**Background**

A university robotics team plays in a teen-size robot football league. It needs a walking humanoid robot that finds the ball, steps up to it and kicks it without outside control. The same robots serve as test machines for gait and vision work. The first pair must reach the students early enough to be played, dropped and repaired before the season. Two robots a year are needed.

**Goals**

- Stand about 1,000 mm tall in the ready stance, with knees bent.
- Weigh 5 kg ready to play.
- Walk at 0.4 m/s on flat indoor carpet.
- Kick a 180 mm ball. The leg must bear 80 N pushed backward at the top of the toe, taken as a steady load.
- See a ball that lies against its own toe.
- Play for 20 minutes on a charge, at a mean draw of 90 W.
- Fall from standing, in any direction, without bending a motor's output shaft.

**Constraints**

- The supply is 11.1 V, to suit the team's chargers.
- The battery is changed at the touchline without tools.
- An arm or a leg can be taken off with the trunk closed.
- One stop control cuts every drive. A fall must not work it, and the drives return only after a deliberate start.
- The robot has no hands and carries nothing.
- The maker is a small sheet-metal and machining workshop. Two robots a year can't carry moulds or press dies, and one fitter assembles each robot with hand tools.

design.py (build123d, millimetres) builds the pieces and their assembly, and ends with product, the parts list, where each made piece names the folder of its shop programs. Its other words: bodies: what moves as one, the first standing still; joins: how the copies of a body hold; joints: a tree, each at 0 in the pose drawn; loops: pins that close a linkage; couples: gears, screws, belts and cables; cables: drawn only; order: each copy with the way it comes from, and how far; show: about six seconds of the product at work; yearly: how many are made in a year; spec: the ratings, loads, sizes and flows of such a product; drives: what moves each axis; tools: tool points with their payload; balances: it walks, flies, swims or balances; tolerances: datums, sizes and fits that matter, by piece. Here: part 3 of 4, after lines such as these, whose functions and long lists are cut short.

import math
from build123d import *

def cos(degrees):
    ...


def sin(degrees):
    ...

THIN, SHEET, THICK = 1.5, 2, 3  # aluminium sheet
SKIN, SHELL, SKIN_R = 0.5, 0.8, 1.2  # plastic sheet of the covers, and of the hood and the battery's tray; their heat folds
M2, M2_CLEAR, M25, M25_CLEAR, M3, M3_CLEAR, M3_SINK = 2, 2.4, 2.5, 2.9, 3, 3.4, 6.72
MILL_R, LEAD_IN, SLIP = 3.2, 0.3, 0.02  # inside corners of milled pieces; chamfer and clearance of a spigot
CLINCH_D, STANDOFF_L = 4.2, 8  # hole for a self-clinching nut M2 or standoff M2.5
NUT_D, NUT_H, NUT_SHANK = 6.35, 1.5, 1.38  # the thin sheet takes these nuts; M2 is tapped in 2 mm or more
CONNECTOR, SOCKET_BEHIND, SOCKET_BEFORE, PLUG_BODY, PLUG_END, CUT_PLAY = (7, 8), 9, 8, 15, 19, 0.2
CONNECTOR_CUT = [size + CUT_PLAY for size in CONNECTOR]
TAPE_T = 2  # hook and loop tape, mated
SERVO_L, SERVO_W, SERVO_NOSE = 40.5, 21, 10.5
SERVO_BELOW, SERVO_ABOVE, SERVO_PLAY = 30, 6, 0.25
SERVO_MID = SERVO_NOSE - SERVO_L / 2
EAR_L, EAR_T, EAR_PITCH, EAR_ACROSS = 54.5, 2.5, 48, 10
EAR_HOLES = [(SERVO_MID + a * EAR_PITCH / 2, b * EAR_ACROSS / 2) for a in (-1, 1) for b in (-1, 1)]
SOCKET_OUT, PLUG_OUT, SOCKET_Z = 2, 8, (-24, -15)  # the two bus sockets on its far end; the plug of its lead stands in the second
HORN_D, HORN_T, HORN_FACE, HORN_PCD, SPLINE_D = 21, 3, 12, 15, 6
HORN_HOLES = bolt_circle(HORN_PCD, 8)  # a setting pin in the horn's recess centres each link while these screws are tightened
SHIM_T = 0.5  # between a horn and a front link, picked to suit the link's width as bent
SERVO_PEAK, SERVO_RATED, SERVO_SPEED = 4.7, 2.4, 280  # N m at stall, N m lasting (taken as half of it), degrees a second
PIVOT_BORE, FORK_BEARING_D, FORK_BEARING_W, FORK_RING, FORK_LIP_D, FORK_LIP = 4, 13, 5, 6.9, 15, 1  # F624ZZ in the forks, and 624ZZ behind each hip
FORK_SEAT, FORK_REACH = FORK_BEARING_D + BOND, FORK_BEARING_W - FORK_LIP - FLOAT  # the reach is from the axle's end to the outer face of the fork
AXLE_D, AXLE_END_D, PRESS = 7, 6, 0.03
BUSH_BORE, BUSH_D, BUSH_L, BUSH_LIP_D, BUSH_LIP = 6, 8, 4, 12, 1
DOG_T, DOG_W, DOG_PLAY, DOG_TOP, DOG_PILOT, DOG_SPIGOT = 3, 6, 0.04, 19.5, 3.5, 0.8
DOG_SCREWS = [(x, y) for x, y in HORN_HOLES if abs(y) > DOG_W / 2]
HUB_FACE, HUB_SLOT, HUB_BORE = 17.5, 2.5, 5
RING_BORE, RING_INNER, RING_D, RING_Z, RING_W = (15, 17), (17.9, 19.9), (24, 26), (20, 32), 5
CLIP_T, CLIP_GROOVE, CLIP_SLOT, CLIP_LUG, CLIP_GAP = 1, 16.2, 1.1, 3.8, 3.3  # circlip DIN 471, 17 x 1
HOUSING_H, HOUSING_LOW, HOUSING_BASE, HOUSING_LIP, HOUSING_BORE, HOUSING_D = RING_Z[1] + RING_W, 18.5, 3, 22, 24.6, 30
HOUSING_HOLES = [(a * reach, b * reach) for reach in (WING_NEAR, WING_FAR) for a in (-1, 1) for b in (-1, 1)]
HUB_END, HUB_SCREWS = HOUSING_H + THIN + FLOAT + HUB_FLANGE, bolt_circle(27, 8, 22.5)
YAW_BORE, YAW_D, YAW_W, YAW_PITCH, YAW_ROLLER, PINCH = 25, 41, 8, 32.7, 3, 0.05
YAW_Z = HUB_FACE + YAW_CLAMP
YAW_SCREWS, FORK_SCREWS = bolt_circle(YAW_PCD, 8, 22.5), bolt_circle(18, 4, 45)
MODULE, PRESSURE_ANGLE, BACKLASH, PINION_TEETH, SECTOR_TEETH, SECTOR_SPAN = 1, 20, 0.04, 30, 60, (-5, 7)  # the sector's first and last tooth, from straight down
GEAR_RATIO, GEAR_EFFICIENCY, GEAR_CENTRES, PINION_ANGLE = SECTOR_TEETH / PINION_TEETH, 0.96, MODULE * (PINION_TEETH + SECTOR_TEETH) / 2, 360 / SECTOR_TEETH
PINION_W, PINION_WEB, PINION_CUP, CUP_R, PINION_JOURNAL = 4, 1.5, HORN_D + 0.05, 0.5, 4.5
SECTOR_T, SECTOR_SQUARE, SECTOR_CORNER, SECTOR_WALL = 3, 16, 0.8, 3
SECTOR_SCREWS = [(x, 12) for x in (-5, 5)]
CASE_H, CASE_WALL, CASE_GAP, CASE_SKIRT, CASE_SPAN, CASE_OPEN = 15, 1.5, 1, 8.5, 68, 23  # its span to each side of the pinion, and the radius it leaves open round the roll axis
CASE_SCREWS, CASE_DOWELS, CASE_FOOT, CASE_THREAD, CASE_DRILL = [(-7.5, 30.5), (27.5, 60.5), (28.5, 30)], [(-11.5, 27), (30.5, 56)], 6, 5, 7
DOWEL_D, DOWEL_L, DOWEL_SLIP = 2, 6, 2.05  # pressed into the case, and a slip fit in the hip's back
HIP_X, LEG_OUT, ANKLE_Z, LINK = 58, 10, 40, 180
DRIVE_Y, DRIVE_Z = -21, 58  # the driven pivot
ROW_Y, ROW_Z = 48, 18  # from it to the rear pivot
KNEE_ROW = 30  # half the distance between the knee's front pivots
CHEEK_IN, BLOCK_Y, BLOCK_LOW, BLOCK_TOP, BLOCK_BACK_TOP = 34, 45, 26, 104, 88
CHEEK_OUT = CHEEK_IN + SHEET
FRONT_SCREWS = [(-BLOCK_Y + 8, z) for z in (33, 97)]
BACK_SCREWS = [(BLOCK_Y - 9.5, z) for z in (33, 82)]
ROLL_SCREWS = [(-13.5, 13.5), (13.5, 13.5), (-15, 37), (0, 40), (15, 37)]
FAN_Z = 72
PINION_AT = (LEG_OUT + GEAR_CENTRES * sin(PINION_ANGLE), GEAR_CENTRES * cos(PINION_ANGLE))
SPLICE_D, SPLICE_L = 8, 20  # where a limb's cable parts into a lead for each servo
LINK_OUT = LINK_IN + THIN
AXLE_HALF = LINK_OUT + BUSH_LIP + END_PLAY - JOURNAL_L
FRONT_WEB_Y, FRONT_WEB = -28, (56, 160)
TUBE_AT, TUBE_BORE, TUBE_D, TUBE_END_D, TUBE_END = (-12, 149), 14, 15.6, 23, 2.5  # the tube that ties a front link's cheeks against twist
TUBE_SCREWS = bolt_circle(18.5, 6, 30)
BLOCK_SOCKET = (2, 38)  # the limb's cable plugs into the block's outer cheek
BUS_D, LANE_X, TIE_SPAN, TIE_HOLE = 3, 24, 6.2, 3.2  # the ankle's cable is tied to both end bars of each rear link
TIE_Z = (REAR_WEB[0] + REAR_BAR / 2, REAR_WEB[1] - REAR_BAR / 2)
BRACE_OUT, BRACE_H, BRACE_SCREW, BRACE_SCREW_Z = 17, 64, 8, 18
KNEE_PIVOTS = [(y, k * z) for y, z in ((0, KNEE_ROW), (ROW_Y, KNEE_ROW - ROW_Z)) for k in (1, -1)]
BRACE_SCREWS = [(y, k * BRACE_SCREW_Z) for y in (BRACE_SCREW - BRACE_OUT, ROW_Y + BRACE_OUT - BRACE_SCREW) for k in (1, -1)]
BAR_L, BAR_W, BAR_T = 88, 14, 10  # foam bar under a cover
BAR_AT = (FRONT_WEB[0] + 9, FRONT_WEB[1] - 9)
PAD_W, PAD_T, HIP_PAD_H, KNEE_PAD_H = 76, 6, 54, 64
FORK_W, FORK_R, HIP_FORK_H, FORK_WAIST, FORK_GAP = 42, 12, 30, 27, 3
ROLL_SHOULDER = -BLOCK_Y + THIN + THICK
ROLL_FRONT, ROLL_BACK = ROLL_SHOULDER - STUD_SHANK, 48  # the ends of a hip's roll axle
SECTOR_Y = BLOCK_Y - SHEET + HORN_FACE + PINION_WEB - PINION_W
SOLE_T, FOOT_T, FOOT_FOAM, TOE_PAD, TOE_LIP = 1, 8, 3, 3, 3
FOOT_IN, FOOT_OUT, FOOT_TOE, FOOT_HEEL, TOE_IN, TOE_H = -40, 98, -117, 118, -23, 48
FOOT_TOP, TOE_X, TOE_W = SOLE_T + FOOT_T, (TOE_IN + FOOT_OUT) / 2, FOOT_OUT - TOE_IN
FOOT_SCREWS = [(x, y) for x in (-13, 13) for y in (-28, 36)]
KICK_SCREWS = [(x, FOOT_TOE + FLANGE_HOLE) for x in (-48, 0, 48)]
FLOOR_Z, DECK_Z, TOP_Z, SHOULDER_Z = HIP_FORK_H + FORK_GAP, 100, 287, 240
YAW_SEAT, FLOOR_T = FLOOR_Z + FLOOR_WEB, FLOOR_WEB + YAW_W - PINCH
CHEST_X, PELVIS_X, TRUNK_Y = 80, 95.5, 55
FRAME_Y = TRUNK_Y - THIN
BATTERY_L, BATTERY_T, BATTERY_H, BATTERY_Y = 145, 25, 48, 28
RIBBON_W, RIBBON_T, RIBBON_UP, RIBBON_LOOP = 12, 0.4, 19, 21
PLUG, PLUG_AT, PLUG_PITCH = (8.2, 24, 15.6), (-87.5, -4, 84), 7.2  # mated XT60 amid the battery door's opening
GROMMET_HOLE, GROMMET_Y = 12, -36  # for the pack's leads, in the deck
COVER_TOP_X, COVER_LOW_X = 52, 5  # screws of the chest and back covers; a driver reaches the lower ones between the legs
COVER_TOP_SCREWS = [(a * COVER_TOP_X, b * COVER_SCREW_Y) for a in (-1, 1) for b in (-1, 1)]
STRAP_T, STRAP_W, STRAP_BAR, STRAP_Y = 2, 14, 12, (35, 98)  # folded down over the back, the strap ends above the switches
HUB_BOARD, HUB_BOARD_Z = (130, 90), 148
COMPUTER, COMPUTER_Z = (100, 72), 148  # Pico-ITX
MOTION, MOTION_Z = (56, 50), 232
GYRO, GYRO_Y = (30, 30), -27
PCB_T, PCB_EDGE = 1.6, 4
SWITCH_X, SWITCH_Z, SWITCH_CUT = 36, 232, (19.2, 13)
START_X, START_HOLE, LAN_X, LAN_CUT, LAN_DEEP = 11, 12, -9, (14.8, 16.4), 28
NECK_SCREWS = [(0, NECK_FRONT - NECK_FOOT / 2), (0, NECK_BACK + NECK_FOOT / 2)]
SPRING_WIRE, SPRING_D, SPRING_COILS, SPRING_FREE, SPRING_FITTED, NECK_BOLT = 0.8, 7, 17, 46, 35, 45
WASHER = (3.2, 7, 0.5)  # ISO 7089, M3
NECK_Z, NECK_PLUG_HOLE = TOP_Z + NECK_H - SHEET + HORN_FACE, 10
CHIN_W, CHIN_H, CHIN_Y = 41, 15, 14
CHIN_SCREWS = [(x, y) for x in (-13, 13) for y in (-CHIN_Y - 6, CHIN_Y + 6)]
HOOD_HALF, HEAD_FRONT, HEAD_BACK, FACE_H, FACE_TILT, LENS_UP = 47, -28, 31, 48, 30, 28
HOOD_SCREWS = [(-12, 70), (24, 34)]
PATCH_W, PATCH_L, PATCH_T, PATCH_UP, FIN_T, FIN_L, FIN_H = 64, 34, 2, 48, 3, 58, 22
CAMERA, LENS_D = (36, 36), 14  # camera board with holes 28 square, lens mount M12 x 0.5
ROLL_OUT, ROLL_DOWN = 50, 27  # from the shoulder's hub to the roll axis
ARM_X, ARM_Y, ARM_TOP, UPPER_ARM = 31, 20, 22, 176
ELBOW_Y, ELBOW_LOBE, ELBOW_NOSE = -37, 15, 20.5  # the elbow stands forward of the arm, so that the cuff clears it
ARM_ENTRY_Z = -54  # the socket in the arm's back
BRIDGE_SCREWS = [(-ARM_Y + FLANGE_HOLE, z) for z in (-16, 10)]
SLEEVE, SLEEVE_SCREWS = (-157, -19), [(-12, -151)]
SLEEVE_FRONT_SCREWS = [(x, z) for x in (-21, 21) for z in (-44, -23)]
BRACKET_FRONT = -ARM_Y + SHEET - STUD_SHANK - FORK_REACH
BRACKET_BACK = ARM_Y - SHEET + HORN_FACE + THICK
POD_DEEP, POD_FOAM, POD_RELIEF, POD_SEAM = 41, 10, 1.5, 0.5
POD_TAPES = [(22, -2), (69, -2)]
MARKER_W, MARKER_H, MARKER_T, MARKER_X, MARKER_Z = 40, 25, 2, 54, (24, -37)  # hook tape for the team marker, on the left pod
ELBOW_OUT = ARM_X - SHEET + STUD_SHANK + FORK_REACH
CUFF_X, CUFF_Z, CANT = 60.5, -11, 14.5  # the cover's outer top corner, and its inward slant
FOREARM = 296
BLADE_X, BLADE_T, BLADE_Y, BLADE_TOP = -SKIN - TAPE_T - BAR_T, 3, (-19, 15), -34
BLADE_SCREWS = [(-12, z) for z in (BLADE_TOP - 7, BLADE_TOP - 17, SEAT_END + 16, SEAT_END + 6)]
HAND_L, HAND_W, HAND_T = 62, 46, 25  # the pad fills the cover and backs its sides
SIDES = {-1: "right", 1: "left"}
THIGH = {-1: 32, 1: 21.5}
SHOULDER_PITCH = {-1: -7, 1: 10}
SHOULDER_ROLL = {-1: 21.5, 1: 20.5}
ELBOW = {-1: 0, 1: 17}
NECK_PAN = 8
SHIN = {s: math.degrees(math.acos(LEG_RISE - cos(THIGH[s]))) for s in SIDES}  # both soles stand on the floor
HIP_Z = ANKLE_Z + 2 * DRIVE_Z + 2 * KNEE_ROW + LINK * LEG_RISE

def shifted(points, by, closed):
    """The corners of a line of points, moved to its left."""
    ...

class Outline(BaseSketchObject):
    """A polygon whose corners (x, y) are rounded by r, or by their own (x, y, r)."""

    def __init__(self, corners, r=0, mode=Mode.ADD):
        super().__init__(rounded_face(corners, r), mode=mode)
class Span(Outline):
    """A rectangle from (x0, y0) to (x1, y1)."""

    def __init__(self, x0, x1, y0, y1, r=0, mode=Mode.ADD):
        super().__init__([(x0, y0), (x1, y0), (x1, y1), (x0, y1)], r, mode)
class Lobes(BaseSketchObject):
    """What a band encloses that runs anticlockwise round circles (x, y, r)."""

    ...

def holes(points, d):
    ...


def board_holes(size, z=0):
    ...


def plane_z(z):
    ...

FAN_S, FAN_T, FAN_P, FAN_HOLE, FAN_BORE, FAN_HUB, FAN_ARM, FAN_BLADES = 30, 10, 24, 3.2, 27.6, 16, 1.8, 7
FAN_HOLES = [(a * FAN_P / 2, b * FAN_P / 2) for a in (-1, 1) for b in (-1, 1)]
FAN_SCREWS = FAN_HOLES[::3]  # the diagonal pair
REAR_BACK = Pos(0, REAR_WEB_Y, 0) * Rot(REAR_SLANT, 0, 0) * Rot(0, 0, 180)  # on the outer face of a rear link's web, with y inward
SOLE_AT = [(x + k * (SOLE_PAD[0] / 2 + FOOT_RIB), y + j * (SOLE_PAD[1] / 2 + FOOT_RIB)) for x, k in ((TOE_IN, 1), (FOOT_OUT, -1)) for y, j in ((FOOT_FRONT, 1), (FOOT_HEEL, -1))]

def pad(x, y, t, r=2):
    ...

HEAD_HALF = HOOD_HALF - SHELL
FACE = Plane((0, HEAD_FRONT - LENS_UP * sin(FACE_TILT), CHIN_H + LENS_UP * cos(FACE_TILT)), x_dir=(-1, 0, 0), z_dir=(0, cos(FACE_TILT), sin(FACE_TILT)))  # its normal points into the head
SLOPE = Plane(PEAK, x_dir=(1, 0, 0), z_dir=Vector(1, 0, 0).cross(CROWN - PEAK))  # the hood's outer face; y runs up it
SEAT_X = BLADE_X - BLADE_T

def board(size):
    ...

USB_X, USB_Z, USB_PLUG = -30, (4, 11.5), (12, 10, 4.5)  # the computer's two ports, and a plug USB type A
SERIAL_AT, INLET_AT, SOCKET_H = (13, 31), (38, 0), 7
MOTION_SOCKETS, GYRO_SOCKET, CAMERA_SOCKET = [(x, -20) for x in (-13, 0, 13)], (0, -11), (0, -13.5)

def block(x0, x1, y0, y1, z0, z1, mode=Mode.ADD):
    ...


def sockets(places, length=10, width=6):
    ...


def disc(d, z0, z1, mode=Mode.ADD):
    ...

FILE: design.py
def make_servo_case():
    end = SERVO_NOSE - SERVO_L
    with BuildPart() as case:
        with BuildSketch(plane_z(-SERVO_BELOW)), Locations((SERVO_MID, 0)):
            RectangleRounded(SERVO_L, SERVO_W, 2)
        extrude(amount=SERVO_BELOW + SERVO_ABOVE)
        with BuildSketch():
            with Locations((SERVO_MID, 0)):
                RectangleRounded(EAR_L, SERVO_W - 2, 2)
            holes(EAR_HOLES, M2_CLEAR)
        extrude(amount=-EAR_T)
        disc(12, SERVO_ABOVE, SERVO_ABOVE + 1.5)
        disc(SPLINE_D + 0.06, -2, HORN_FACE, Mode.SUBTRACT)
        for out, z in zip((SOCKET_OUT, PLUG_OUT), SOCKET_Z):
            block(end - out, end, -2.5, 2.5, z - 4, z + 4)
    return case.part


def make_servo_horn():
    with BuildPart() as horn:
        with BuildSketch(plane_z(HORN_FACE)):
            Circle(HORN_D / 2)
            holes(HORN_HOLES, M2)
        extrude(amount=-HORN_T)
        chamfer(horn.faces().sort_by(Axis.Z)[-1].outer_wire().edges(), CUP_R)
        disc(9, SERVO_ABOVE + 1.55, HORN_FACE - HORN_T)
        disc(SPLINE_D, -1.95, SERVO_ABOVE + 2)
        disc(SPLINE_D, HORN_FACE - 1, HORN_FACE, Mode.SUBTRACT)
    return horn.part


def ring(bore, d, width):
    with BuildPart() as race:
        disc(d, 0, width)
        disc(bore, 0, width, Mode.SUBTRACT)
    return race.part


def shielded_ring(inner, d, width, land, flange=0):
    """The outer ring of a ball bearing, with its shields."""
    with BuildPart() as race:
        disc(d, 0, width)
        if flange:
            disc(flange, width - FORK_LIP, width)
        disc(inner + 0.06, 0, width, Mode.SUBTRACT)
        disc(d - 2 * land, 0, 0.3, Mode.SUBTRACT)
        disc(d - 2 * land, width - 0.3, width, Mode.SUBTRACT)
    return race.part


def make_fork_bearing_inner():
    return ring(PIVOT_BORE, FORK_RING, FORK_BEARING_W)


def make_fork_bearing_outer():
    return shielded_ring(FORK_RING, FORK_BEARING_D, FORK_BEARING_W, 1, FORK_LIP_D)


def make_roll_bearing_outer():
    return shielded_ring(FORK_RING, FORK_BEARING_D, FORK_BEARING_W, 1)


def make_ring_bearing_inner(k):
    return ring(RING_BORE[k], RING_INNER[k], RING_W)


def make_ring_bearing_outer(k):
    return shielded_ring(RING_INNER[k], RING_D[k], RING_W, 1)


def make_circlip():
    inner = CLIP_GROOVE / 2
    with BuildPart() as clip:
        with BuildSketch():
            with Locations((0, 0.45)):
                Circle(inner + 1.85)  # it thins toward its lugs
            Span(-5, 5, -inner - CLIP_LUG, 0)
            Circle(inner + CLIP_LUG, mode=Mode.INTERSECT)
            Circle(inner, mode=Mode.SUBTRACT)
            Span(-CLIP_GAP / 2, CLIP_GAP / 2, -CLIP_GROOVE, 0, 0, Mode.SUBTRACT)
            holes([(k * 3.3, -9.6) for k in (-1, 1)], 1.7)
        extrude(amount=CLIP_T)
    return clip.part


def make_flanged_bush():
    """Its flange seats on z = 0."""
    with BuildPart() as bush:
        disc(BUSH_D, BUSH_LIP - BUSH_L, 0)
        chamfer(bush.faces().sort_by(Axis.Z)[0].edges(), LEAD_IN)
        disc(BUSH_LIP_D, 0, BUSH_LIP)
        disc(BUSH_BORE, -BUSH_L, BUSH_LIP, Mode.SUBTRACT)
    return bush.part


def make_dowel():
    with BuildPart() as dowel:  # ISO 2338
        disc(DOWEL_D, 0, DOWEL_L)
        chamfer(dowel.edges().filter_by(GeomType.CIRCLE), 0.2)
    return dowel.part


def roller_ring(seat, edge):
    way, half = math.copysign(0.4, edge - seat), YAW_ROLLER * cos(45)
    side = [(seat, 0.4), (seat + way, 0), (edge, 0), (edge, YAW_W / 2 - half)]
    with BuildPart() as race:
        with BuildSketch(Plane.XZ):
            Outline([*side, (max(edge, YAW_PITCH / 2) + half, YAW_W / 2), *((r, YAW_W - z) for r, z in side[::-1])])
        revolve(axis=Axis.Z)
    return race.part


def make_yaw_bearing_inner():
    return roller_ring(YAW_BORE / 2, YAW_PITCH / 2 - 0.25)


def make_yaw_bearing_outer():
    return roller_ring(YAW_D / 2, YAW_PITCH / 2 + 0.25)


HEADS = {M2: (4, 0.7, 2.4, 1.6), M25: (5, 0.9, 2.9, 2.1), M3: (5.7, 0.4, 2.6, 1.65)}  # ISO 7045 and ISO 7380: diameter, rim, crown, height


def make_screw(d, length):
    head, rim, crown, height = HEADS[d]
    with BuildPart() as screw:
        with BuildSketch(Plane.XZ):
            Outline([(0, -length), (0.38 * d, -length), (d / 2, 0.12 * d - length), (d / 2, 0), (head / 2, 0), (head / 2, rim), (crown / 2, height), (0, height)])
        revolve(axis=Axis.Z)
        with BuildSketch(plane_z(height)):
            if d == M3:
                RegularPolygon(1, 6, major_radius=False)
            else:
                Rectangle(0.8 * crown, 0.2 * d)
                Rectangle(0.2 * d, 0.8 * crown)
        extrude(amount=-height / 2, mode=Mode.SUBTRACT)
    return screw.part


def socket_screw(length, head, key):
    """An M3 screw with a hexagon socket; head is the profile above its shank."""
    top = head[-1][1]
    with BuildPart() as screw:
        with BuildSketch(Plane.XZ):
            Outline([(0, -length), (M3 / 2 - LEAD_IN, -length), (M3 / 2, LEAD_IN - length), *head, (0, top)])
        revolve(axis=Axis.Z)
        with BuildSketch(plane_z(top)):
            RegularPolygon(key / 2, 6, major_radius=False)
        extrude(amount=-1.3, mode=Mode.SUBTRACT)
    return screw.part


def make_cap_screw(length):
    return socket_screw(length, [(M3 / 2, 0), (2.75, 0), (2.75, 3)], 2.5)  # ISO 4762


def make_countersunk_screw(length):
    return socket_screw(length, [(M3 / 2, (M3 - M3_SINK) / 2), (M3_SINK / 2, 0)], 2)  # ISO 10642


def make_thumb_screw():
    with BuildPart() as screw:
        disc(12, 0, 2.5)
        chamfer(screw.edges().filter_by(GeomType.CIRCLE), LEAD_IN)
        with Locations((0, 0, 1.25)), PolarLocations(6, 34):
            Box(0.6, 0.6, 2.5, rotation=(0, 0, 45), mode=Mode.SUBTRACT)  # straight knurl
        disc(M3, -6, 0)
        chamfer(screw.faces().sort_by(Axis.Z)[0].edges(), LEAD_IN)
    return screw.part


def make_grommet():
    with BuildPart() as grommet:
        disc(GROMMET_HOLE + 4, 0, 2)
        disc(GROMMET_HOLE + 4, -THIN - 2, -THIN)
        fillet(grommet.edges().filter_by(GeomType.CIRCLE), 0.8)
        disc(GROMMET_HOLE, -THIN, 0)
        disc(8, -THIN - 2, 2, Mode.SUBTRACT)
    return grommet.part


def make_splice():
    with BuildPart() as sleeve:
        disc(SPLICE_D, -SPLICE_L / 2, SPLICE_L / 2)
        fillet(sleeve.edges().filter_by(GeomType.CIRCLE), 0.5)
    return sleeve.part


def make_splice_tie():
    """Closed round an axle and the splice that lies beside it. Its lock head sits on the splice, away from the fan, and its tail is cut off flush."""
    far_side = AXLE_D / 2 + SPLICE_D
    round_both = lambda by: [(0, 0, AXLE_D / 2 + by), ((AXLE_D + SPLICE_D) / 2, 0, SPLICE_D / 2 + by)]
    with BuildPart() as tie:
        with BuildSketch():
            Lobes(round_both(1))
            Lobes(round_both(0), Mode.SUBTRACT)
        extrude(amount=1.25, both=True)
        block(far_side + 0.1, far_side + 3.6, -2.5, 2.5, -2.35, 2.35)
    return tie.part


def make_pull_ribbon():
    """It runs round the pack, and stands out as a loop for a finger."""
    x, y = BATTERY_L / 2, BATTERY_T / 2
    inside = [(x, -y, 0), (x, y, 0), (-x - RIBBON_LOOP, y, 10), (-x - RIBBON_LOOP, -y, 10)]
    with BuildPart() as ribbon:
        with BuildSketch(plane_z(RIBBON_UP)):
            Outline([(*point, r + RIBBON_T) for point, (_, _, r) in zip(shifted(inside, -RIBBON_T, True), inside)])
            Outline(inside, mode=Mode.SUBTRACT)
        extrude(amount=RIBBON_W)
    return ribbon.part


def make_carry_strap():
    """A flat U: its ends lie under the back cover's top screws, and its bar stands out behind the back for a hand."""
    inner, outer, (front, back) = COVER_TOP_X - STRAP_W / 2, COVER_TOP_X + STRAP_W / 2, STRAP_Y
    with BuildPart() as strap:
        with BuildSketch():
            Span(-outer, outer, front, back, 6)
            Span(-inner, inner, front - 10, back - STRAP_BAR, 8, Mode.SUBTRACT)
            holes(COVER_TOP_SCREWS[1::2], M3_CLEAR)
        extrude(amount=STRAP_T)
    return strap.part


def make_cable_tie():
    """Closed round a cable and the web behind it; y = 0 is the web's outer face."""
    half, strap = TIE_SPAN / 2, 1
    with BuildPart() as tie:
        with BuildSketch():
            Span(-half - strap / 2, half + strap / 2, -THIN - BUS_D - strap, strap, 1.4)
            Span(strap / 2 - half, half - strap / 2, -THIN - BUS_D, 0, 0.4, Mode.SUBTRACT)
        extrude(amount=1.25, both=True)
        block(-2.5, 2.5, -THIN - BUS_D - 3.6, -THIN - BUS_D, -2.35, 2.35)
    return tie.part


def make_bushing(hole, flats, panel, head, head_t, length, cord_w, cord_h):
    """The head seats on z = 0 and the tail snaps in behind the panel."""
    tail, corner, up = length - head_t, min(cord_w, cord_h) / 2 - 0.01, (Align.CENTER, Align.CENTER, Align.MIN)
    with BuildPart() as bushing:
        disc(hole - 0.2, -panel - 0.1, 0)
        with Locations((0, 0, -tail)):
            Cone(hole / 2 - 0.9, hole / 2 + 0.5, tail - panel - 0.1, align=up)
        Box(2 * hole, flats - 0.2, 2 * length, mode=Mode.INTERSECT)
        with BuildSketch():
            Circle(head / 2)
            Rectangle(head, flats + 2.4, mode=Mode.INTERSECT)
        extrude(amount=head_t)
        fillet(bushing.faces().sort_by(Axis.Z)[-1].edges(), 0.8)
        for y, z, depth in ((0, -tail, length), (0.5, -tail, 0.4 * tail), (-0.5, -0.35 * tail, 0.4 * tail), (0.5, 0.4 * head_t, 0.4 * tail)):
            with BuildSketch(plane_z(z)), Locations((0, y)):
                RectangleRounded(cord_w, cord_h, corner)
            extrude(amount=depth, mode=Mode.SUBTRACT)  # the ridges that stay grip the cord
        block(-hole, hole, -0.15, 0.15, -tail, 0, Mode.SUBTRACT)
        block(-head, 0, -0.15, 0.15, 0, head_t, Mode.SUBTRACT)  # the other side of the head is its hinge
    return bushing.part


def make_hook_and_loop_tape():
    return pad(BAR_L, BAR_W, TAPE_T)


def make_clinch_nut(d=M2, shank=NUT_SHANK):
    with BuildPart() as nut:
        disc(NUT_D, 0, NUT_H)
        disc(CLINCH_D, -shank, 0)
        disc(d, -shank, NUT_H, Mode.SUBTRACT)
    return nut.part


def make_lock_nut():
    with BuildPart() as nut:  # ISO 10511, M3
        with BuildSketch():
            RegularPolygon(5.5 / 2, 6, major_radius=False)
        extrude(amount=2.4)
        disc(5.2, 2.4, 4)
        disc(M3, 0, 4, Mode.SUBTRACT)
    return nut.part


def make_battery_plug():
    with BuildPart() as plug:
        Box(*PLUG)
        chamfer(plug.edges().filter_by(Axis.Y).group_by(Axis.Z)[-1], 2.5)  # its key
    return plug.part


def make_standoff(length):
    return ring(M25, CLINCH_D, length)  # self-clinching, as PEM SO: its head sinks flush into the sheet


def make_fan_frame():
    with BuildPart() as frame:
        with BuildSketch():
            RectangleRounded(FAN_S, FAN_S, 2.5)
            holes([(0, 0)], FAN_BORE)
            holes(FAN_HOLES, FAN_HOLE)
        extrude(amount=FAN_T)
        with BuildSketch():
            Circle(FAN_HUB / 2)
            with PolarLocations(FAN_BORE / 2 - 3, 3, -90):
                Rectangle(7.5, 3)
        extrude(amount=FAN_ARM)
    return frame.part


def make_fan_rotor():
    low, high = FAN_ARM + 0.05, FAN_T - 0.5
    with BuildPart() as rotor:
        disc(FAN_HUB, low, high)
        for k in range(FAN_BLADES):
            with Locations(Rot(0, 0, 360 * k / FAN_BLADES) * Pos(9.5, 0, (low + high) / 2) * Rot(40, 0, 0)):
                Box(6.6, 8, 0.7)
    return rotor.part


def make_battery():
    with BuildPart() as pack:
        Box(BATTERY_L, BATTERY_T, BATTERY_H, align=(Align.CENTER, Align.CENTER, Align.MIN))
        fillet(pack.edges().filter_by(Axis.X), 3)
    return pack.part


def make_vision_computer():
    with BuildPart() as unit:
        add(board(COMPUTER))
        block(-22, 22, -24, 18, PCB_T, PCB_T + 3)
        for k in range(8):  # heat sink
            block(-22 + 6 * k, -20 + 6 * k, -24, 18, PCB_T + 3, PCB_T + 14)
        block(USB_X - 7.5, USB_X + 7.5, 21, COMPUTER[1] / 2, PCB_T, PCB_T + 15)
        with Locations((USB_X, COMPUTER[1] / 2, PCB_T + USB_Z[0])):
            Box(*USB_PLUG, align=(Align.CENTER, Align.MAX, Align.CENTER), mode=Mode.SUBTRACT)
        block(-18, -2, 20, COMPUTER[1] / 2, PCB_T, PCB_T + 13)  # Ethernet
        sockets([SERIAL_AT, INLET_AT], 12)
    return unit.part


def make_wireless_module():
    with BuildPart() as stick:
        Box(15, 22, 7, align=(Align.CENTER, Align.MIN, Align.CENTER))
        fillet(stick.edges().filter_by(Axis.Y), 1.5)
        Box(*USB_PLUG, align=(Align.CENTER, Align.MAX, Align.CENTER))
    return stick.part


def make_motion_board():
    with BuildPart() as unit:
        add(board(MOTION))
        block(-10, 10, -6, 14, PCB_T, PCB_T + 1.5)  # microcontroller
        sockets(MOTION_SOCKETS)  # to hub, gyro and computer
    return unit.part


def make_gyro_board():
    with BuildPart() as unit:
        add(board(GYRO))
        block(-7, 7, -5, 8, PCB_T, PCB_T + 5)
        sockets([GYRO_SOCKET])
    return unit.part


def make_camera():
    with BuildPart() as unit:
        add(board(CAMERA))
        block(-8, 8, -8, 8, -5, 0)
        disc(LENS_D, -STANDOFF_L - 3, -5)
        with Locations((0, 0, -STANDOFF_L + 2)):
            Sphere(7)  # front of the wide lens
        sockets([CAMERA_SOCKET])
    return unit.part


SWITCH_TAB, SWITCH_DEEP = 3.5, 17


def barbs(cut, t=THIN):
    """Two catches that spring out behind the panel's cut-out."""
    side = [(cut / 2 - 0.6, -t - 6), (cut / 2 + 0.4, -t - 0.1)]
    with BuildSketch(Plane.XZ) as catches:
        Outline(side + [(-x, z) for x, z in side[::-1]])
    extrude(catches.sketch, amount=1.5, both=True)


CONNECTOR_X, CONNECTOR_Y = (size / 2 for size in CONNECTOR)
SHROUD, CATCH, CATCH_Z = 0.6, 0.6, SOCKET_BEFORE - 3  # the socket's wall, and the ramp that the plug's latch drops behind


def make_limb_socket():
    x, y = CONNECTOR_X, CONNECTOR_Y
    with BuildPart() as socket:
        block(-x, x, -y, y, -SOCKET_BEHIND, SOCKET_BEFORE)
        block(-x - 2, x + 2, -y, y, 0, 1.2)
        barbs(CONNECTOR_CUT[0], SHEET)
        with BuildSketch(Plane.YZ):
            Outline([(y, CATCH_Z), (y + CATCH, CATCH_Z), (y, CATCH_Z + 2)])
        extrude(amount=1.25, both=True)
        block(SHROUD - x, x - SHROUD, SHROUD - y, y - SHROUD, 1, SOCKET_BEFORE, Mode.SUBTRACT)
    return socket.part


def make_limb_plug():
    x, y, inset, latch = CONNECTOR_X, CONNECTOR_Y, SHROUD + 0.05, CONNECTOR_Y + CATCH + 0.1
    with BuildPart() as plug_:
        block(inset - x, x - inset, inset - y, y - inset, 1.2, SOCKET_BEFORE)
        block(-x, x, -y, y, SOCKET_BEFORE, PLUG_BODY)
        with Locations((0, 0, (PLUG_BODY + PLUG_END) / 2)):
            Cone(x - 0.2, x - 1, PLUG_END - PLUG_BODY)  # moulded boot
        with BuildSketch(Plane.YZ):
            Outline([(y + 0.1, CATCH_Z - 0.05), (latch, CATCH_Z - 0.05), (latch, PLUG_BODY - 3), (y, PLUG_BODY - 3), (y, PLUG_BODY - 2), (latch, PLUG_BODY - 2), (latch + 0.5, PLUG_END - 2),
                     (latch + 1.3, PLUG_END - 2), (latch + 0.8, PLUG_BODY - 2), (latch + 0.8, CATCH_Z - 2), (latch, CATCH_Z - 2)])
        extrude(amount=2, both=True)
    return plug_.part


def make_rocker_switch():
    with BuildPart() as switch:
        block(-9.5, 9.5, -6.35, 6.35, -11, 0)
        block(-10.5, 10.5, -7.5, 7.5, 0, 2)
        barbs(SWITCH_CUT[0])
        with BuildSketch(Plane.XZ):
            Outline([(-8, 2), (8, 2), (8, 5), (0, 3), (-8, 2.5)])
        extrude(amount=5, both=True)
        for x in (-SWITCH_TAB, SWITCH_TAB):
            block(x - 0.4, x + 0.4, -2.4, 2.4, -SWITCH_DEEP, -11)
    return switch.part


def make_start_button():
    with BuildPart() as button:
        disc(START_HOLE - 0.2, -11, 0)
        disc(START_HOLE + 2, 0, 2)
        disc(START_HOLE - 3, 2, 4.5)
        barbs(START_HOLE)
        for x in (-SWITCH_TAB, SWITCH_TAB):
            block(x - 0.4, x + 0.4, -1.4, 1.4, -SWITCH_DEEP, -11)
    return button.part


def make_service_socket():
    with BuildPart() as socket:
        block(-7.3, 7.3, -8.1, 8.1, -LAN_DEEP, 0)
        block(-8.5, 8.5, -9.5, 9.5, 0, 1.5)
        barbs(LAN_CUT[0])
        block(-5.95, 5.95, -3.4, 3.4, -12, 1.5, Mode.SUBTRACT)  # RJ45
        block(-3.1, 3.1, -6, -3.4, -12, 1.5, Mode.SUBTRACT)
    return socket.part


# ---- Where each copy stands, on which body, and in which order it is fitted
PLACES, BODIES, JOINS, JOINTS, LOOPS, COUPLES, DRIVES, ORDER, FRAMES, CASES, PLUGGED = {}, {"trunk": []}, [], [], [], [], [], [], {}, {}, {}
X, Y, Z = Vector(1, 0, 0), Vector(0, 1, 0), Vector(0, 0, 1)
TRUNK = FRAMES["trunk"] = Pos(0, 0, HIP_Z)
FLIP = Rot(0, 180, 0)


def at(frame, point, z=Z, x=None):
    return frame * Plane(point, x_dir=x or (Y if abs(Vector(z).X) > 0.5 else X), z_dir=z).location


def spot(frame, point=(0, 0, 0)):
    return [round(v, 3) for v in (frame * Pos(point)).position]


def way(frame, direction=Z):
    return [round(v, 5) for v in (frame * Pos(direction)).position - frame.position]


def put(piece, body, place):
    PLACES.setdefault(piece, []).append(place)
    name = f"{piece}-{len(PLACES[piece])}"
    BODIES.setdefault(body, []).append(name)
    return name


def step(copies, frame=None, side=Z, travel=20):
    """Fits copies from that side of the frame; without a frame they are the first of their group."""
    copies = {"put": [copies] if isinstance(copies, str) else list(copies)}
    return {**copies, "from": way(frame, side), "travel": travel} if frame else copies


def group(name, steps, frame=None, side=Z, travel=60):
    return [{"group": name, "steps": steps}, step("@" + name, frame, side, travel)]


def screw_name(d, length, kind="Screw"):
    """The short screws come out for service or hold plastic, which liquid thread lock would crack. The screws of fans and neck have lock nuts."""
    lock = "" if (kind, length) in (("Screw", 16), ("Cap screw", NECK_BOLT)) else " with nylon patch" if length <= 2 * d else " with thread lock"
    return f"{kind} M{d}x{length}{lock}"


def screws(d, length, body, frame, points, z=0, travel=0, kind="Screw"):
    """Screws whose heads bear on the frame's plane at z."""
    return step([put(screw_name(d, length, kind), body, frame * Pos(x, y, z)) for x, y in points], frame, Z, travel or length + 4)


def side_screws(d, length, body, frame, x, points):
    """Screws from the side into a wall that lies in (y, z) at x."""
    return screws(d, length, body, at(frame, (x, 0, 0), math.copysign(1, x) * X), [(y, math.copysign(1, x) * z) for y, z in points])


def glued(piece, body, place, onto, side=Z, travel=20):
    name = put(piece, body, place)
    JOINS.extend([name, other, "glue"] for other in onto)
    return name, step(name, place, side, travel)


def taped(piece, body, place, foams, side, travel):
    """A cover on hook and loop tape; foams lists each piece of foam with the place of a strip on it."""
    tapes = [glued("Hook and loop tape", body, where, [foam], travel=5) for foam, where in foams]
    name, fit = glued(piece, body, place, [tape for tape, _ in tapes], side, travel)  # the tape peels apart, so the cover comes off by hand
    return name, [fit for _, fit in tapes] + [fit]


def clinched(piece, body, frame, faces):
    """A sheet and the steps that press its nuts in; faces lists inner faces, each with its points, and its thread if that isn't M2."""
    sheet = put(piece, body, frame)
    steps = [step(sheet)]
    for place, points, *size in faces:
        nuts = [put(" ".join(["Clinch nut", *size]), body, place * Pos(x, y, 0)) for x, y in points]
        JOINS.extend([nut, sheet, "press"] for nut in nuts)  # clinched: the sheet flows into an undercut of the shank
        steps.append(step(nuts, place, Z, 4))
    return sheet, steps


def flange_faces(frame, points):
    return [(at(frame, (0, k * (FRAME_Y - THIN), 0), -k * Y, k * X), [(k * x, z) for x, z in points]) for k in (-1, 1)]


def side_face(frame, x, points):
    """The face at x of a wall, seen from the middle."""
    return at(frame, (x, 0, 0), -math.copysign(1, x) * X), [(y, -math.copysign(1, x) * z) for y, z in points]


def bushing(kind, body, place, sheet):
    name = put(kind + " bushing", body, place)
    JOINS.append([name, sheet, "snap"])  # its lead is laid in through the slot, and it is closed round it
    return step(name, place, Z, 12)


def connector(body, place, sheet):
    """A limb's socket in its sheet. Its plug goes in once the limb is on the robot."""
    socket, plug_ = put("Limb socket", body, place), put("Limb plug", body, place)
    JOINS.extend([[socket, sheet, "snap"], [plug_, socket, "snap"]])
    PLUGGED[body] = place, step(plug_, place, Z, 12)
    return step(socket, place, Z, 14)


def servo(body, moves, case, horn, length=5, reach=SERVO_BELOW + 6):
    """A servo with its ear screws; case and horn share their z axis. Gives the two copies and the steps."""
    pair = [put("Servo case", body, case), put("Servo horn", moves, horn)]
    return pair, [step(pair, case, -Z, 45), screws(M2, length, body, case * Rot(180, 0, 0), EAR_HOLES, EAR_T, reach)]


def onto_horn(body, horn, grip, points=HORN_HOLES):
    """Screws through the grip of a link into the horn whose servo stands in that frame."""
    return screws(M2, 6 if grip == THICK else 5, body, horn, points, HORN_FACE + grip)


def pivot(place, link, link_body, pin_body, kind="Fork"):
    """A bearing in a fork and the pin through it; place lies on the axle's end. Gives the two steps."""
    rings = [put(kind + " bearing outer", link_body, place), put(kind + " bearing inner", pin_body, place)]
    JOINS.append([rings[0], link, "glue"])  # retaining compound
    pin = put("Pivot pin", pin_body, place * Pos(0, 0, FORK_BEARING_W))
    return [step(rings, place, Z, 10), step(pin, place, Z, 17)]  # the pin takes thread lock


def bush(body, place, seat):
    name = put("Flanged bush", body, place)
    JOINS.append([name, seat, "press"])
    return step(name, place, Z, 8)


def stud(body, place, wall):
    name = put("Idler stud", body, place)
    JOINS.append([name, wall, "press"])
    return step(name, place, -Z, 8)


def hinge(name, on, moves, frame, axis, span=None, drawn=0, servos=(), geared=False):
    JOINTS.append({"name": name, "type": "hinge", "on": on, "moves": moves, "at": spot(frame), "axis": way(frame, axis)})
    if span:
        JOINTS[-1]["range"] = [round(end - drawn, 1) for end in span]
    ratio, gain = (GEAR_RATIO, GEAR_RATIO * GEAR_EFFICIENCY) if geared else (1, 1)
    for case, horn in zip(servos[::2], servos[1::2]):
        DRIVES.append({"joint": name, "by": [case, horn], "rated": round(SERVO_RATED * gain, 1), "peak": round(SERVO_PEAK * gain, 1), "speed": SERVO_SPEED / ratio, "brake": False})
        CASES.setdefault(name, []).append((on if case in BODIES[on] else moves, PLACES["Servo case"][int(case.split("-")[1]) - 1]))


def dog_drive(name, moves, case, horn):
    """A servo with the dog on its horn, plugged into a hub and then screwed to the housing's posts."""
    pair, (_, ears) = servo("trunk", moves, case, horn, 6)
    steps = [step(pair), step(put("Drive dog", moves, horn), horn), onto_horn(moves, horn, DOG_T, DOG_SCREWS)]
    return pair, group(name + " servo", steps, case, -Z, 30) + [ears]


def shoulder_drive(name, moves, case, horn):
    """The hub goes through the chest side into its bearings; the housing slides over them from inside."""
    hub, rings = put("Joint hub", moves, horn), []
    for kind, z in zip(("Hub end bearing", "Shoulder bearing"), RING_Z):
        rings.append([put(kind + " outer", "trunk", case * Pos(0, 0, z)), put(kind + " inner", moves, horn * Pos(0, 0, z))])
        JOINS.append([rings[-1][1], hub, "press"])
    clip = put("Circlip", moves, horn * Pos(0, 0, RING_Z[1] - CLIP_T))
    JOINS.append([clip, hub, "snap"])
    steps = [step(rings[1], case, -Z, 12), step(hub, case, Z, 30), step(clip, case, -Z, 18), step(rings[0], case, -Z, 12), step(put("Bearing housing", "trunk", case), case, -Z, 25)]
    pair, fit = dog_drive(name, moves, case, horn)
    return pair, [*steps, screws(M25, 6, "trunk", case, HOUSING_HOLES, HOUSING_H + THIN), *fit]


def yaw_drive(name, moves, case, horn):
    """Bearing, hub, housing and servo go into the pelvis floor from above."""
    rings = [put("Yaw bearing outer", "trunk", case * Pos(0, 0, YAW_Z)), put("Yaw bearing inner", moves, horn * Pos(0, 0, YAW_Z))]
    steps = [step(rings, case, -Z, 12), step(put("Yaw hub", moves, horn), case, -Z, 12), step(put("Yaw housing", "trunk", case), case, -Z, 12)]
    steps.append(screws(M3, 8, "trunk", case * Rot(180, 0, 0), YAW_SCREWS, -HUB_FACE, 28, "Countersunk screw"))
    pair, fit = dog_drive(name, moves, case, horn)
    return pair, steps + fit


def on_standoffs(piece, body, place, size, sheet, post="Standoff", length=STANDOFF_L, t=PCB_T):
    """place lies on the sheet's far face."""
    posts, name = [put(post, body, place * Pos(x, y, 0)) for x, y in board_holes(size)], put(piece, body, place * Pos(0, 0, length))
    JOINS.extend([standoff, sheet, "press"] for standoff in posts)  # clinched
    return name, [step(posts, place, -Z, length + 4), step(name, place, Z, 25), screws(M25, 6, body, place, board_holes(size), length + t)]


def cheeks_and_axles(body, frame, piece, pivots):
    cheeks = {k: put(piece, body, frame * Pos(CHEEK_IN if k > 0 else -CHEEK_OUT, 0, 0)) for k in (-1, 1)}
    axles = [put("Pivot axle", body, at(frame, (0, y, z), X)) for y, z in pivots]
    JOINS.extend([name, cheeks[-1], "press"] for name in axles)
    return cheeks, axles

def gear_case(body, frame, hand, letter):
    """The case with its bush and dowels, screwed on from inside the hip's back."""
    case, inside = put("Gear case " + letter, body, frame), at(frame, (0, BLOCK_Y - SHEET, 0), -Y)
    dowels = [put("Dowel", body, inside * Pos(hand * x, z, -DOWEL_L)) for x, z in CASE_DOWELS]
    JOINS.extend([dowel, case, "press"] for dowel in dowels)
    steps = [step(case), bush(body, at(frame, (hand * PINION_AT[0], BLOCK_Y + CASE_H, PINION_AT[1]), Y), case), step(dowels, inside, Z, 8)]
    return group(body + " gear case", steps, frame, Y, 20) + [screws(M25, 6, body, inside, [(hand * x, z) for x, z in CASE_SCREWS])]


SPLICE_Y, SPLICE_Z = DRIVE_Y + ROW_Y - (AXLE_D + SPLICE_D) / 2, DRIVE_Z + ROW_Z


def build_block(body, frame, hand, link_body, link, fork_body):
    """A hip or ankle block; hand is the side of its roll axis. Gives its pitch servos, its roll servo, its front and the steps."""
    letter, roll, hip = "A" if hand > 0 else "B", frame * Pos(hand * LEG_OUT, 0, 0), body.endswith("hip")
    cheeks, axles = cheeks_and_axles(body, frame, "Block cheek", [(DRIVE_Y + ROW_Y, DRIVE_Z + ROW_Z)])
    pitch, fitted = [], {}
    for k in (-1, 1):
        pair, fit = servo(body, link_body, at(frame, (k * CHEEK_IN, DRIVE_Y, DRIVE_Z), k * X, -Z), at(link, (k * CHEEK_IN, 0, 0), k * X))
        pitch, fitted[k] = pitch + pair, [step(cheeks[k]), *fit]
    fitted[-hand].append(connector(body, at(frame, (-hand * CHEEK_OUT, *BLOCK_SOCKET), -hand * X), cheeks[-hand]))
    steps = fitted[-1] + [step(axles, frame, X, 15)] + group(body + " cheek", fitted[1], frame, X, 15)
    splice, tie = put("Splice", body, at(frame, (0, SPLICE_Y, SPLICE_Z), X)), put("Splice tie", body, at(frame, (0, DRIVE_Y + ROW_Y, SPLICE_Z), X, -Y))
    JOINS.extend([tie, other, "tie"] for other in (splice, *axles))
    steps += [step(splice, frame), {"put": [tie], "in_place": "tied"}]

    front, plate = put("Block front " + letter, body, frame), put("Roll pivot plate", body, roll * Pos(0, -BLOCK_Y + THIN, 0))
    if hip:
        shaft = put("Roll axle", body, at(roll, (0, 0, 0), Y))
        JOINS.append([shaft, plate, "press"])
    face = [step(plate), step(shaft, frame, Y, 8) if hip else stud(body, at(roll, (0, ROLL_SHOULDER, 0), -Y), plate), step(front, frame, -Y, 20)]
    steps += group(body + " front", face + [screws(M2, 5, body, at(roll, (0, -BLOCK_Y, 0), -Y), ROLL_SCREWS)], frame, -Y, 20)

    back, y = put(("Hip back " if hip else "Block back ") + letter, body, frame), BLOCK_Y - SHEET
    if hip:
        pinion, seat = body + " pinion", (hand * PINION_AT[0], y, PINION_AT[1])
        horn = FRAMES[pinion] = at(frame, seat, Y, (-hand * sin(PINION_ANGLE), 0, -cos(PINION_ANGLE))) * Rot(0, 0, 180 / PINION_TEETH)
        pair, fit = servo(body, pinion, at(frame, seat, Y, hand * X), horn)
        geared = [step(put("Roll pinion", pinion, horn), horn), onto_horn(pinion, horn, PINION_WEB)]
        fit = [fit[0], *geared, *gear_case(body, frame, hand, letter), fit[1]]  # the ears are tightened last, when the case has centred the pinion
    else:
        pair, fit = servo(body, fork_body, at(roll, (0, y, 0), Y, -Z), at(roll, (0, y, 0), Y))
    fan, fixed = at(frame, (0, y, FAN_Z), -Y), [(hand * x, z) for x, z in FAN_SCREWS]
    rear = [step(back), step([put("Fan frame", body, fan), put("Fan rotor", body, fan)], fan), screws(M3, 16, body, fan, fixed, FAN_T)]
    rear.append(step([put("Lock nut", body, fan * Pos(x, y, -SHEET) * FLIP) for x, y in fixed], fan, -Z, 8))
    steps += group(body + " back", rear + fit, frame, Y, 50)
    for k in (-1, 1):
        steps += [side_screws(M2, 4, body, frame, k * (CHEEK_OUT + THIN), FRONT_SCREWS), side_screws(M2, 4, body, frame, k * (CHEEK_OUT + SHEET), BACK_SCREWS)]
    return pitch, pair, front, steps


def build_stage(s, stage, block_body, frame, angle, hand, fork_body):
    """One parallelogram with its block and cover, fitted to the knee."""
    side = SIDES[s]
    body, rear_body, knee = f"{side} {stage}", f"{side} {stage} rear link", f"{side} knee"
    link = FRAMES[body] = frame * Pos(0, DRIVE_Y, DRIVE_Z) * Rot(angle, 0, 0)
    rear = FRAMES[rear_body] = frame * Pos(0, DRIVE_Y + ROW_Y, DRIVE_Z + ROW_Z) * Rot(angle, 0, 0)
    front_link, rear_link = put("Front link", body, link), put("Rear link", rear_body, rear)
    ends = lambda place, x, z: [at(place, (k * x, 0, z), k * X) for k in (-1, 1)]
    pins = lambda place, z, owner: [step(put("Link pin", owner, end), end, Z, 18) for end in ends(place, AXLE_HALF, z)]  # they take thread lock
    tube = link * Pos(0, *TUBE_AT)
    braced = [step(front_link), step(put("Link tube", body, at(tube, (0, 0, 0), X)), link, Y, 40)] + [side_screws(M2, 4, body, tube, k * LINK_OUT, TUBE_SCREWS) for k in (-1, 1)]
    braced += [bush(body, end, front_link) for end in ends(link, LINK_OUT, LINK)]
    bushed = [step(rear_link)] + [bush(rear_body, end, rear_link) for z in (0, LINK) for end in ends(rear, LINK_OUT, z)]
    pitch, roll, front, block_steps = build_block(block_body, frame, hand, body, link, fork_body)
    steps = group(body + " front link", braced, link, -Z, 40) + pins(link, LINK, knee) + group(rear_body, bushed, rear, Y, 40) + pins(rear, LINK, knee)
    steps += group(block_body + " block", block_steps, link, -Z, 80)
    for horn in (at(link, (k * CHEEK_IN, 0, 0), k * X) for k in (-1, 1)):
        steps += [step(put("Horn shim", body, horn * Pos(0, 0, HORN_FACE)), link, -Z, 30), onto_horn(body, horn, SHIM_T + THIN)]
    steps += pins(rear, 0, block_body)
    bars = [glued("Foam bar", body, at(link, (0, FRONT_WEB_Y, z), -Y), [front_link]) for z in BAR_AT]
    ties = [put("Cable tie", rear_body, rear * REAR_BACK * place) for place in (Pos(hand * LANE_X, THIN, TIE_Z[0]), Pos(0, 0, TIE_Z[1]) * Rot(0, 0, 180))]
    JOINS.extend([tie, rear_link, "tie"] for tie in ties)
    foams = [(bar, at(link, (0, FRONT_WEB_Y - BAR_T, z), -Y)) for (bar, _), z in zip(bars, BAR_AT)]
    covers = [{"put": ties, "in_place": "tied"}] + [fit for _, fit in bars] + taped(stage.capitalize() + " cover", body, link, foams, -Y, 120)[1]
    return dict(link=link, rear=rear, pitch=pitch, roll=roll, front=front, steps=steps, covers=covers)


def build_leg(s):
    side = SIDES[s]
    fork, hip, thigh, knee, shin, ankle, foot = (f"{side} {n}" for n in ("hip fork", "hip", "thigh", "knee", "shin", "ankle", "foot"))
    x, knee_y = s * (HIP_X + LEG_OUT), DRIVE_Y - LINK * sin(THIGH[s])
    ankle_y = knee_y + LINK * sin(SHIN[s]) - DRIVE_Y
    FRAMES[fork], FRAMES[hip] = TRUNK * Pos(s * HIP_X, 0, 0), TRUNK * Pos(x, 0, 0) * FLIP
    FRAMES[knee] = TRUNK * Pos(x, knee_y, -DRIVE_Z - LINK * cos(THIGH[s]) - KNEE_ROW)
    FRAMES[ankle], FRAMES[foot] = Pos(x, ankle_y, ANKLE_Z), Pos(s * HIP_X, ankle_y, 0)

    seat = (0, 0, YAW_SEAT + YAW_W + YAW_Z)
    yaw, drive = yaw_drive(side + " hip yaw", fork, at(FRAMES[fork], seat, -Z, s * X), at(FRAMES[fork], seat, -Z))
    yoke = put("Hip fork", fork, FRAMES[fork])
    hang = [step(yoke, TRUNK, -Z, 20), screws(M3, 16, fork, FRAMES[fork] * FLIP, FORK_SCREWS, THICK - HIP_FORK_H, 30, "Cap screw")]
    hip_fixings = pivot(at(FRAMES[fork], (0, ROLL_FRONT, 0), -Y), yoke, fork, hip) + pivot(at(FRAMES[fork], (0, ROLL_BACK, 0), Y), yoke, fork, hip, "Roll")
    sector = put("Roll sector", fork, at(FRAMES[fork], (0, SECTOR_Y + SECTOR_T * (s > 0), 0), -s * Y, -Z))
    hang += [step(sector, TRUNK, Y, 12), screws(M2, 6, fork, at(FRAMES[fork], (0, SECTOR_Y + SECTOR_T, 0), Y, -X), SECTOR_SCREWS)]

    cheeks, axles = cheeks_and_axles(knee, FRAMES[knee], "Knee cheek", KNEE_PIVOTS)
    front, back = FRAMES[knee] * Pos(0, -BRACE_OUT, 0), FRAMES[knee] * Pos(0, ROW_Y + BRACE_OUT, 0) * Rot(0, 0, 180)
    braces = [put("Knee brace", knee, front), put("Knee back brace", knee, back)]
    steps = [step(cheeks[-1]), step(axles, TRUNK, X, 15), step(cheeks[1], TRUNK, X, 15), step(braces[0], front, -Y), step(braces[1], back, -Y)]
    steps += [side_screws(M2, 4, knee, FRAMES[knee], k * (CHEEK_OUT + THIN), BRACE_SCREWS) for k in (-1, 1)]
    steps.append(glued("Knee pad", knee, at(front, (0, 0, 0), -Y), braces[:1])[1])
    upper = build_stage(s, "thigh", hip, FRAMES[hip], THIGH[s], s, fork)
    lower = build_stage(s, "shin", ankle, FRAMES[ankle], SHIN[s], -s, foot)
    steps += upper["steps"] + lower["steps"]

    ground, axis = FRAMES[foot], FRAMES[foot] * Pos(0, 0, ANKLE_Z)
    flat = lambda z, t: ground * (Pos(0, 0, z) if s > 0 else Pos(0, 0, z + t) * FLIP)
    plate = put(f"{side.capitalize()} foot plate", foot, ground)
    stirrup, toe = put("Ankle fork", foot, axis * FLIP), ground * Pos(s * TOE_X, 0, 0)
    ankle_fixings = [onto_horn(foot, at(axis, (0, BLOCK_Y - SHEET, 0), Y), THICK), *pivot(at(axis, (0, ROLL_FRONT, 0), -Y), stirrup, foot, ankle)]
    kick = put("Kick plate", foot, toe)
    shoe = [step(plate), step(stirrup, ground), screws(M3, 8, foot, ground, FOOT_SCREWS, FOOT_TOP + THICK), step(kick, ground), screws(M3, 8, foot, toe, KICK_SCREWS, FOOT_TOP + SHEET)]
    shoe += [glued("Sole", foot, ground * Pos(s * x, y, 0), [plate], -Z)[1] for x, y in SOLE_AT]
    shoe.append(glued("Toe pad", foot, at(toe, (0, FOOT_TOE, (TOE_H + FOOT_TOP) / 2), -Y), [kick])[1])
    shoe.append(glued("Foot cover", foot, flat(FOOT_TOP, FOOT_FOAM), [plate], s * Z, 60)[1])
    steps += group(foot, shoe, ground, -Z, 50) + ankle_fixings
    hang += group(side + " leg", steps, TRUNK, -Z, 50) + hip_fixings  # the gears mesh as the leg rises into its fork
    hang.append(glued("Hip pad", hip, at(FRAMES[hip], (0, -BLOCK_Y, BLOCK_LOW + HIP_PAD_H / 2 - 2), -Y), [upper["front"]])[1])

    hinge(side + " hip yaw", "trunk", fork, FRAMES[fork], s * Z, (-45, 45), 0, yaw)
    hinge(side + " hip roll", fork, hip, FRAMES[fork], -s * Y, (-15, 40), 0, upper["roll"], geared=True)
    hinge(hip + " pinion", hip, hip + " pinion", FRAMES[hip + " pinion"], -s * Z)
    COUPLES.append({"follows": hip + " pinion", "drive": side + " hip roll", "ratio": GEAR_RATIO, "between": [f"Roll pinion-{len(COUPLES) + 1}", sector]})
    hinge(thigh, hip, thigh, upper["link"], X, (-20, 80), THIGH[s], upper["pitch"])
    hinge(side + " upper knee pivot", thigh, knee, upper["link"] * Pos(0, 0, LINK), -X)
    hinge(side + " hip rear pivot", hip, thigh + " rear link", upper["rear"], X)
    hinge(side + " lower knee pivot", knee, shin, lower["link"] * Pos(0, 0, LINK), X)
    hinge(side + " knee rear pivot", knee, shin + " rear link", lower["rear"] * Pos(0, 0, LINK), X)
    hinge(shin, shin, ankle, lower["link"], X, (-80, 20), -SHIN[s], lower["pitch"])
    hinge(side + " ankle roll", ankle, foot, axis, -s * Y, (-30, 30), 0, lower["roll"])
    LOOPS.append({"between": [thigh + " rear link", knee], "at": spot(upper["rear"], (0, 0, LINK)), "axis": [1, 0, 0]})
    LOOPS.append({"between": [shin + " rear link", ankle], "at": spot(lower["rear"]), "axis": [1, 0, 0]})
    return drive, hang, upper["covers"] + lower["covers"]


def build_arm(s):
    side, hand = SIDES[s], SIDES[s].capitalize()
    shoulder, upper, fore = (f"{side} {n}" for n in ("shoulder", "upper arm", "forearm"))
    seat = CHEST_X - THIN - HOUSING_H
    hub = FRAMES[shoulder] = TRUNK * Pos(s * (seat + HUB_END), 0, SHOULDER_Z) * Rot(-SHOULDER_PITCH[s], 0, 0)
    arm = FRAMES[upper] = hub * Pos(s * ROLL_OUT, 0, -ROLL_DOWN) * Rot(0, -s * SHOULDER_ROLL[s], 0)
    elbow = FRAMES[fore] = arm * Pos(0, ELBOW_Y, -UPPER_ARM) * Rot(-ELBOW[s], 0, 0)
    canted = elbow * Pos(s * CUFF_X, 0, CUFF_Z) * Rot(0, s * CANT, 0)

    horn = at(hub, (-s * HUB_END, 0, 0), s * X)
    pitch, drive = shoulder_drive(shoulder, shoulder, at(TRUNK, (s * seat, 0, SHOULDER_Z), s * X, Z), horn)
    bracket = put(hand + " shoulder bracket", shoulder, hub)
    roll_pivot = pivot(at(hub, (s * ROLL_OUT, BRACKET_FRONT + FORK_REACH, -ROLL_DOWN), -Y), bracket, shoulder, upper)
    hang = [step(bracket, hub, s * X), screws(M2, 6, shoulder, horn, HUB_SCREWS, HUB_END + THICK)]

    frame, bridge = put(hand + " upper arm", upper, arm), put("Idler bridge", upper, arm)
    roll_horn = at(hub, (s * ROLL_OUT, ARM_Y - SHEET, -ROLL_DOWN), Y)
    roll, roll_fit = servo(upper, shoulder, at(arm, (0, ARM_Y - SHEET, 0), Y, Z), roll_horn)
    elbow_horn = at(elbow, (-s * (ARM_X - SHEET), 0, 0), -s * X)
    bend, bend_fit = servo(upper, fore, at(arm, (-s * (ARM_X - SHEET), ELBOW_Y, -UPPER_ARM), -s * X, -Y), elbow_horn, reach=2 * ARM_X + 4)
    bend_fit[0] = {"put": bend, "path": [way(arm, s * 13 * X), way(arm, -40 * Z)]}
    steps = [step(frame), connector(upper, at(arm, (0, ARM_Y, ARM_ENTRY_Z), Y), frame), *roll_fit, *bend_fit, stud(upper, at(arm, (s * (ARM_X - SHEET), ELBOW_Y, -UPPER_ARM), s * X), frame)]
    steps += group(upper + " bridge", [step(bridge), stud(upper, at(arm, (0, SHEET - ARM_Y, 0), -Y), bridge)], arm, -Y, 20)
    steps += [side_screws(M2, 4, upper, arm, k * ARM_X, BRIDGE_SCREWS) for k in (-1, 1)]
    steps += [step(put("Arm sleeve", upper, arm), arm, -Y, 50)] + [side_screws(M2, 3, upper, arm, k * (ARM_X + SKIN), SLEEVE_SCREWS) for k in (-1, 1)]
    steps.append(screws(M2, 3, upper, at(arm, (0, -ARM_Y - SKIN, 0), -Y), SLEEVE_FRONT_SCREWS))

    fork = put(hand + " elbow fork", fore, elbow)
    elbow_pivot = pivot(at(elbow, (s * (ELBOW_OUT - FORK_REACH), 0, 0), s * X), fork, fore, upper)
    blade = put("Forearm blade", fore, at(canted, (min(s * BLADE_X, s * SEAT_X), 0, 0), X))
    limb = [step(fork), step(blade, canted, s * X), screws(M2, 6, fore, at(canted, (s * BLADE_X, 0, 0), s * X), [(y, s * z) for y, z in BLADE_SCREWS])]
    middle = sum(BLADE_Y) / 2
    seats = [at(canted, (s * BLADE_X, middle, z), s * X, Z) for z in (BLADE_TOP - 2 - BAR_L / 2, 6 + BAR_L / 2 - FOREARM)]
    bars = [glued("Foam bar", fore, seat, [blade]) for seat in seats]
    palm, palm_fit = glued("Hand pad", fore, at(canted, (s * SEAT_X, middle, HAND_L / 2 + 2 - FOREARM), -s * X), [blade])
    steps += group(fore, limb + [fit for _, fit in bars] + [palm_fit], elbow, -Z, 40) + [onto_horn(fore, elbow_horn, THICK), *elbow_pivot]
    steps += taped(hand + " forearm cover", fore, canted, [(bar, seat * Pos(0, 0, BAR_T)) for (bar, _), seat in zip(bars, seats)], s * X, 90)[1]
    hang += group(side + " arm", steps, hub, s * X, 60) + [onto_horn(shoulder, roll_horn, THICK), *roll_pivot]

    for k, y in ((-1, BRACKET_FRONT), (1, BRACKET_BACK)):
        across = Pos(0, y + max(k, 0) * POD_FOAM, 0) if s > 0 else Pos(0, y + min(k, 0) * POD_FOAM, 0) * Rot(0, 0, 180)
        foam, fit = glued("Shoulder foam", shoulder, hub * across, [bracket], s * k * Y)
        shell = hub * Pos(0, y + k * (POD_FOAM + TAPE_T + SKIN), 0) * Rot(0, 0, 180 * (k > 0))
        strips = [(foam, at(hub, (s * x, y + k * POD_FOAM, z), k * Y, Z)) for x, z in POD_TAPES]
        pod, pod_fit = taped("Shoulder pod " + ("A" if s * k < 0 else "B"), shoulder, shell, strips, -Y, 50)
        hang += [fit, *pod_fit] + [glued("Marker patch", shoulder, at(shell, (MARKER_X, 0, z), -Y), [pod])[1] for z in MARKER_Z if (s, k) == (1, -1)]

    hinge(side + " shoulder pitch", "trunk", shoulder, hub, -X, (-90, 170), SHOULDER_PITCH[s], pitch)
    hinge(side + " shoulder roll", shoulder, upper, arm, -s * Y, (-5, 100), SHOULDER_ROLL[s], roll)
    hinge(side + " elbow", upper, fore, elbow, -X, (0, 130), ELBOW[s], bend)
    return drive, hang, {"on": palm, "at": spot(canted, (s * (SEAT_X - HAND_T / 2), middle, 4 - FOREARM)), "payload_kg": 0}


def build_head():
    top, head = TRUNK * Pos(0, 0, TOP_Z), TRUNK * Pos(0, 0, NECK_Z) * Rot(0, 0, NECK_PAN)
    FRAMES["head"] = head
    pan, fit = servo("trunk", "head", at(TRUNK, (0, 0, NECK_Z - HORN_FACE), Z, -Y), head * Pos(0, 0, -HORN_FACE))
    seat = group("neck", [step(put("Neck mount", "trunk", top)), *fit], top) + [screws(M3, NECK_BOLT, "trunk", top, NECK_SCREWS, SHEET, kind="Cap screw")]
    for piece, below in (("Neck spring", 0), ("Washer", SPRING_FITTED), ("Lock nut", SPRING_FITTED + WASHER[2])):
        seat.append(step([put(piece, "trunk", top * Pos(x, y, -THIN - below) * FLIP) for x, y in NECK_SCREWS], top, -Z, NECK_BOLT - below))
    bracket = put("Neck bracket", "head", head)
    frame, nuts = clinched("Head frame", "head", head, [side_face(head, k * (HEAD_HALF - THIN), HOOD_SCREWS) for k in (-1, 1)])
    steps = [step(bracket, head), onto_horn("head", head * Pos(0, 0, -HORN_FACE), SHEET, HORN_HOLES[1::2])]
    _, (posts, *camera) = on_standoffs("Camera", "head", head * FACE.location, CAMERA, frame)
    steps += group("head frame", [*nuts, posts], head) + [screws(M2, 4, "head", head, CHIN_SCREWS, CHIN_H + THIN), *camera]
    hood, slope = put("Head hood", "head", head), head * SLOPE.location
    trim = [glued("Hood fin", "head", slope * Pos(0, PATCH_UP + PATCH_L / 2 - FIN_L, 0), [hood])[1]]
    trim += [glued("Hood patch", "head", slope * Pos(k * (PATCH_W + FIN_T) / 4, PATCH_UP, 0), [hood])[1] for k in (-1, 1)]
    cap = group("hood", [step(hood), *trim], head, Z, 120) + [side_screws(M2, 4, "head", head, k * HOOD_HALF, HOOD_SCREWS) for k in (-1, 1)]
    hinge("neck pan", "trunk", "head", head, Z, (-120, 120), NECK_PAN, pan)
    return seat, steps, cap


GYRO_PLACE = TRUNK * Pos(0, GYRO_Y, FLOOR_Z) * Rot(0, 0, 180)
HUB_PLACE, PANEL_PLACE = (at(TRUNK, (0, TRUNK_Y, z), -Y) for z in (HUB_BOARD_Z, SWITCH_Z))
COMPUTER_PLACE, MOTION_PLACE = (at(TRUNK, (0, -TRUNK_Y, z), Y, -X) for z in (COMPUTER_Z, MOTION_Z))
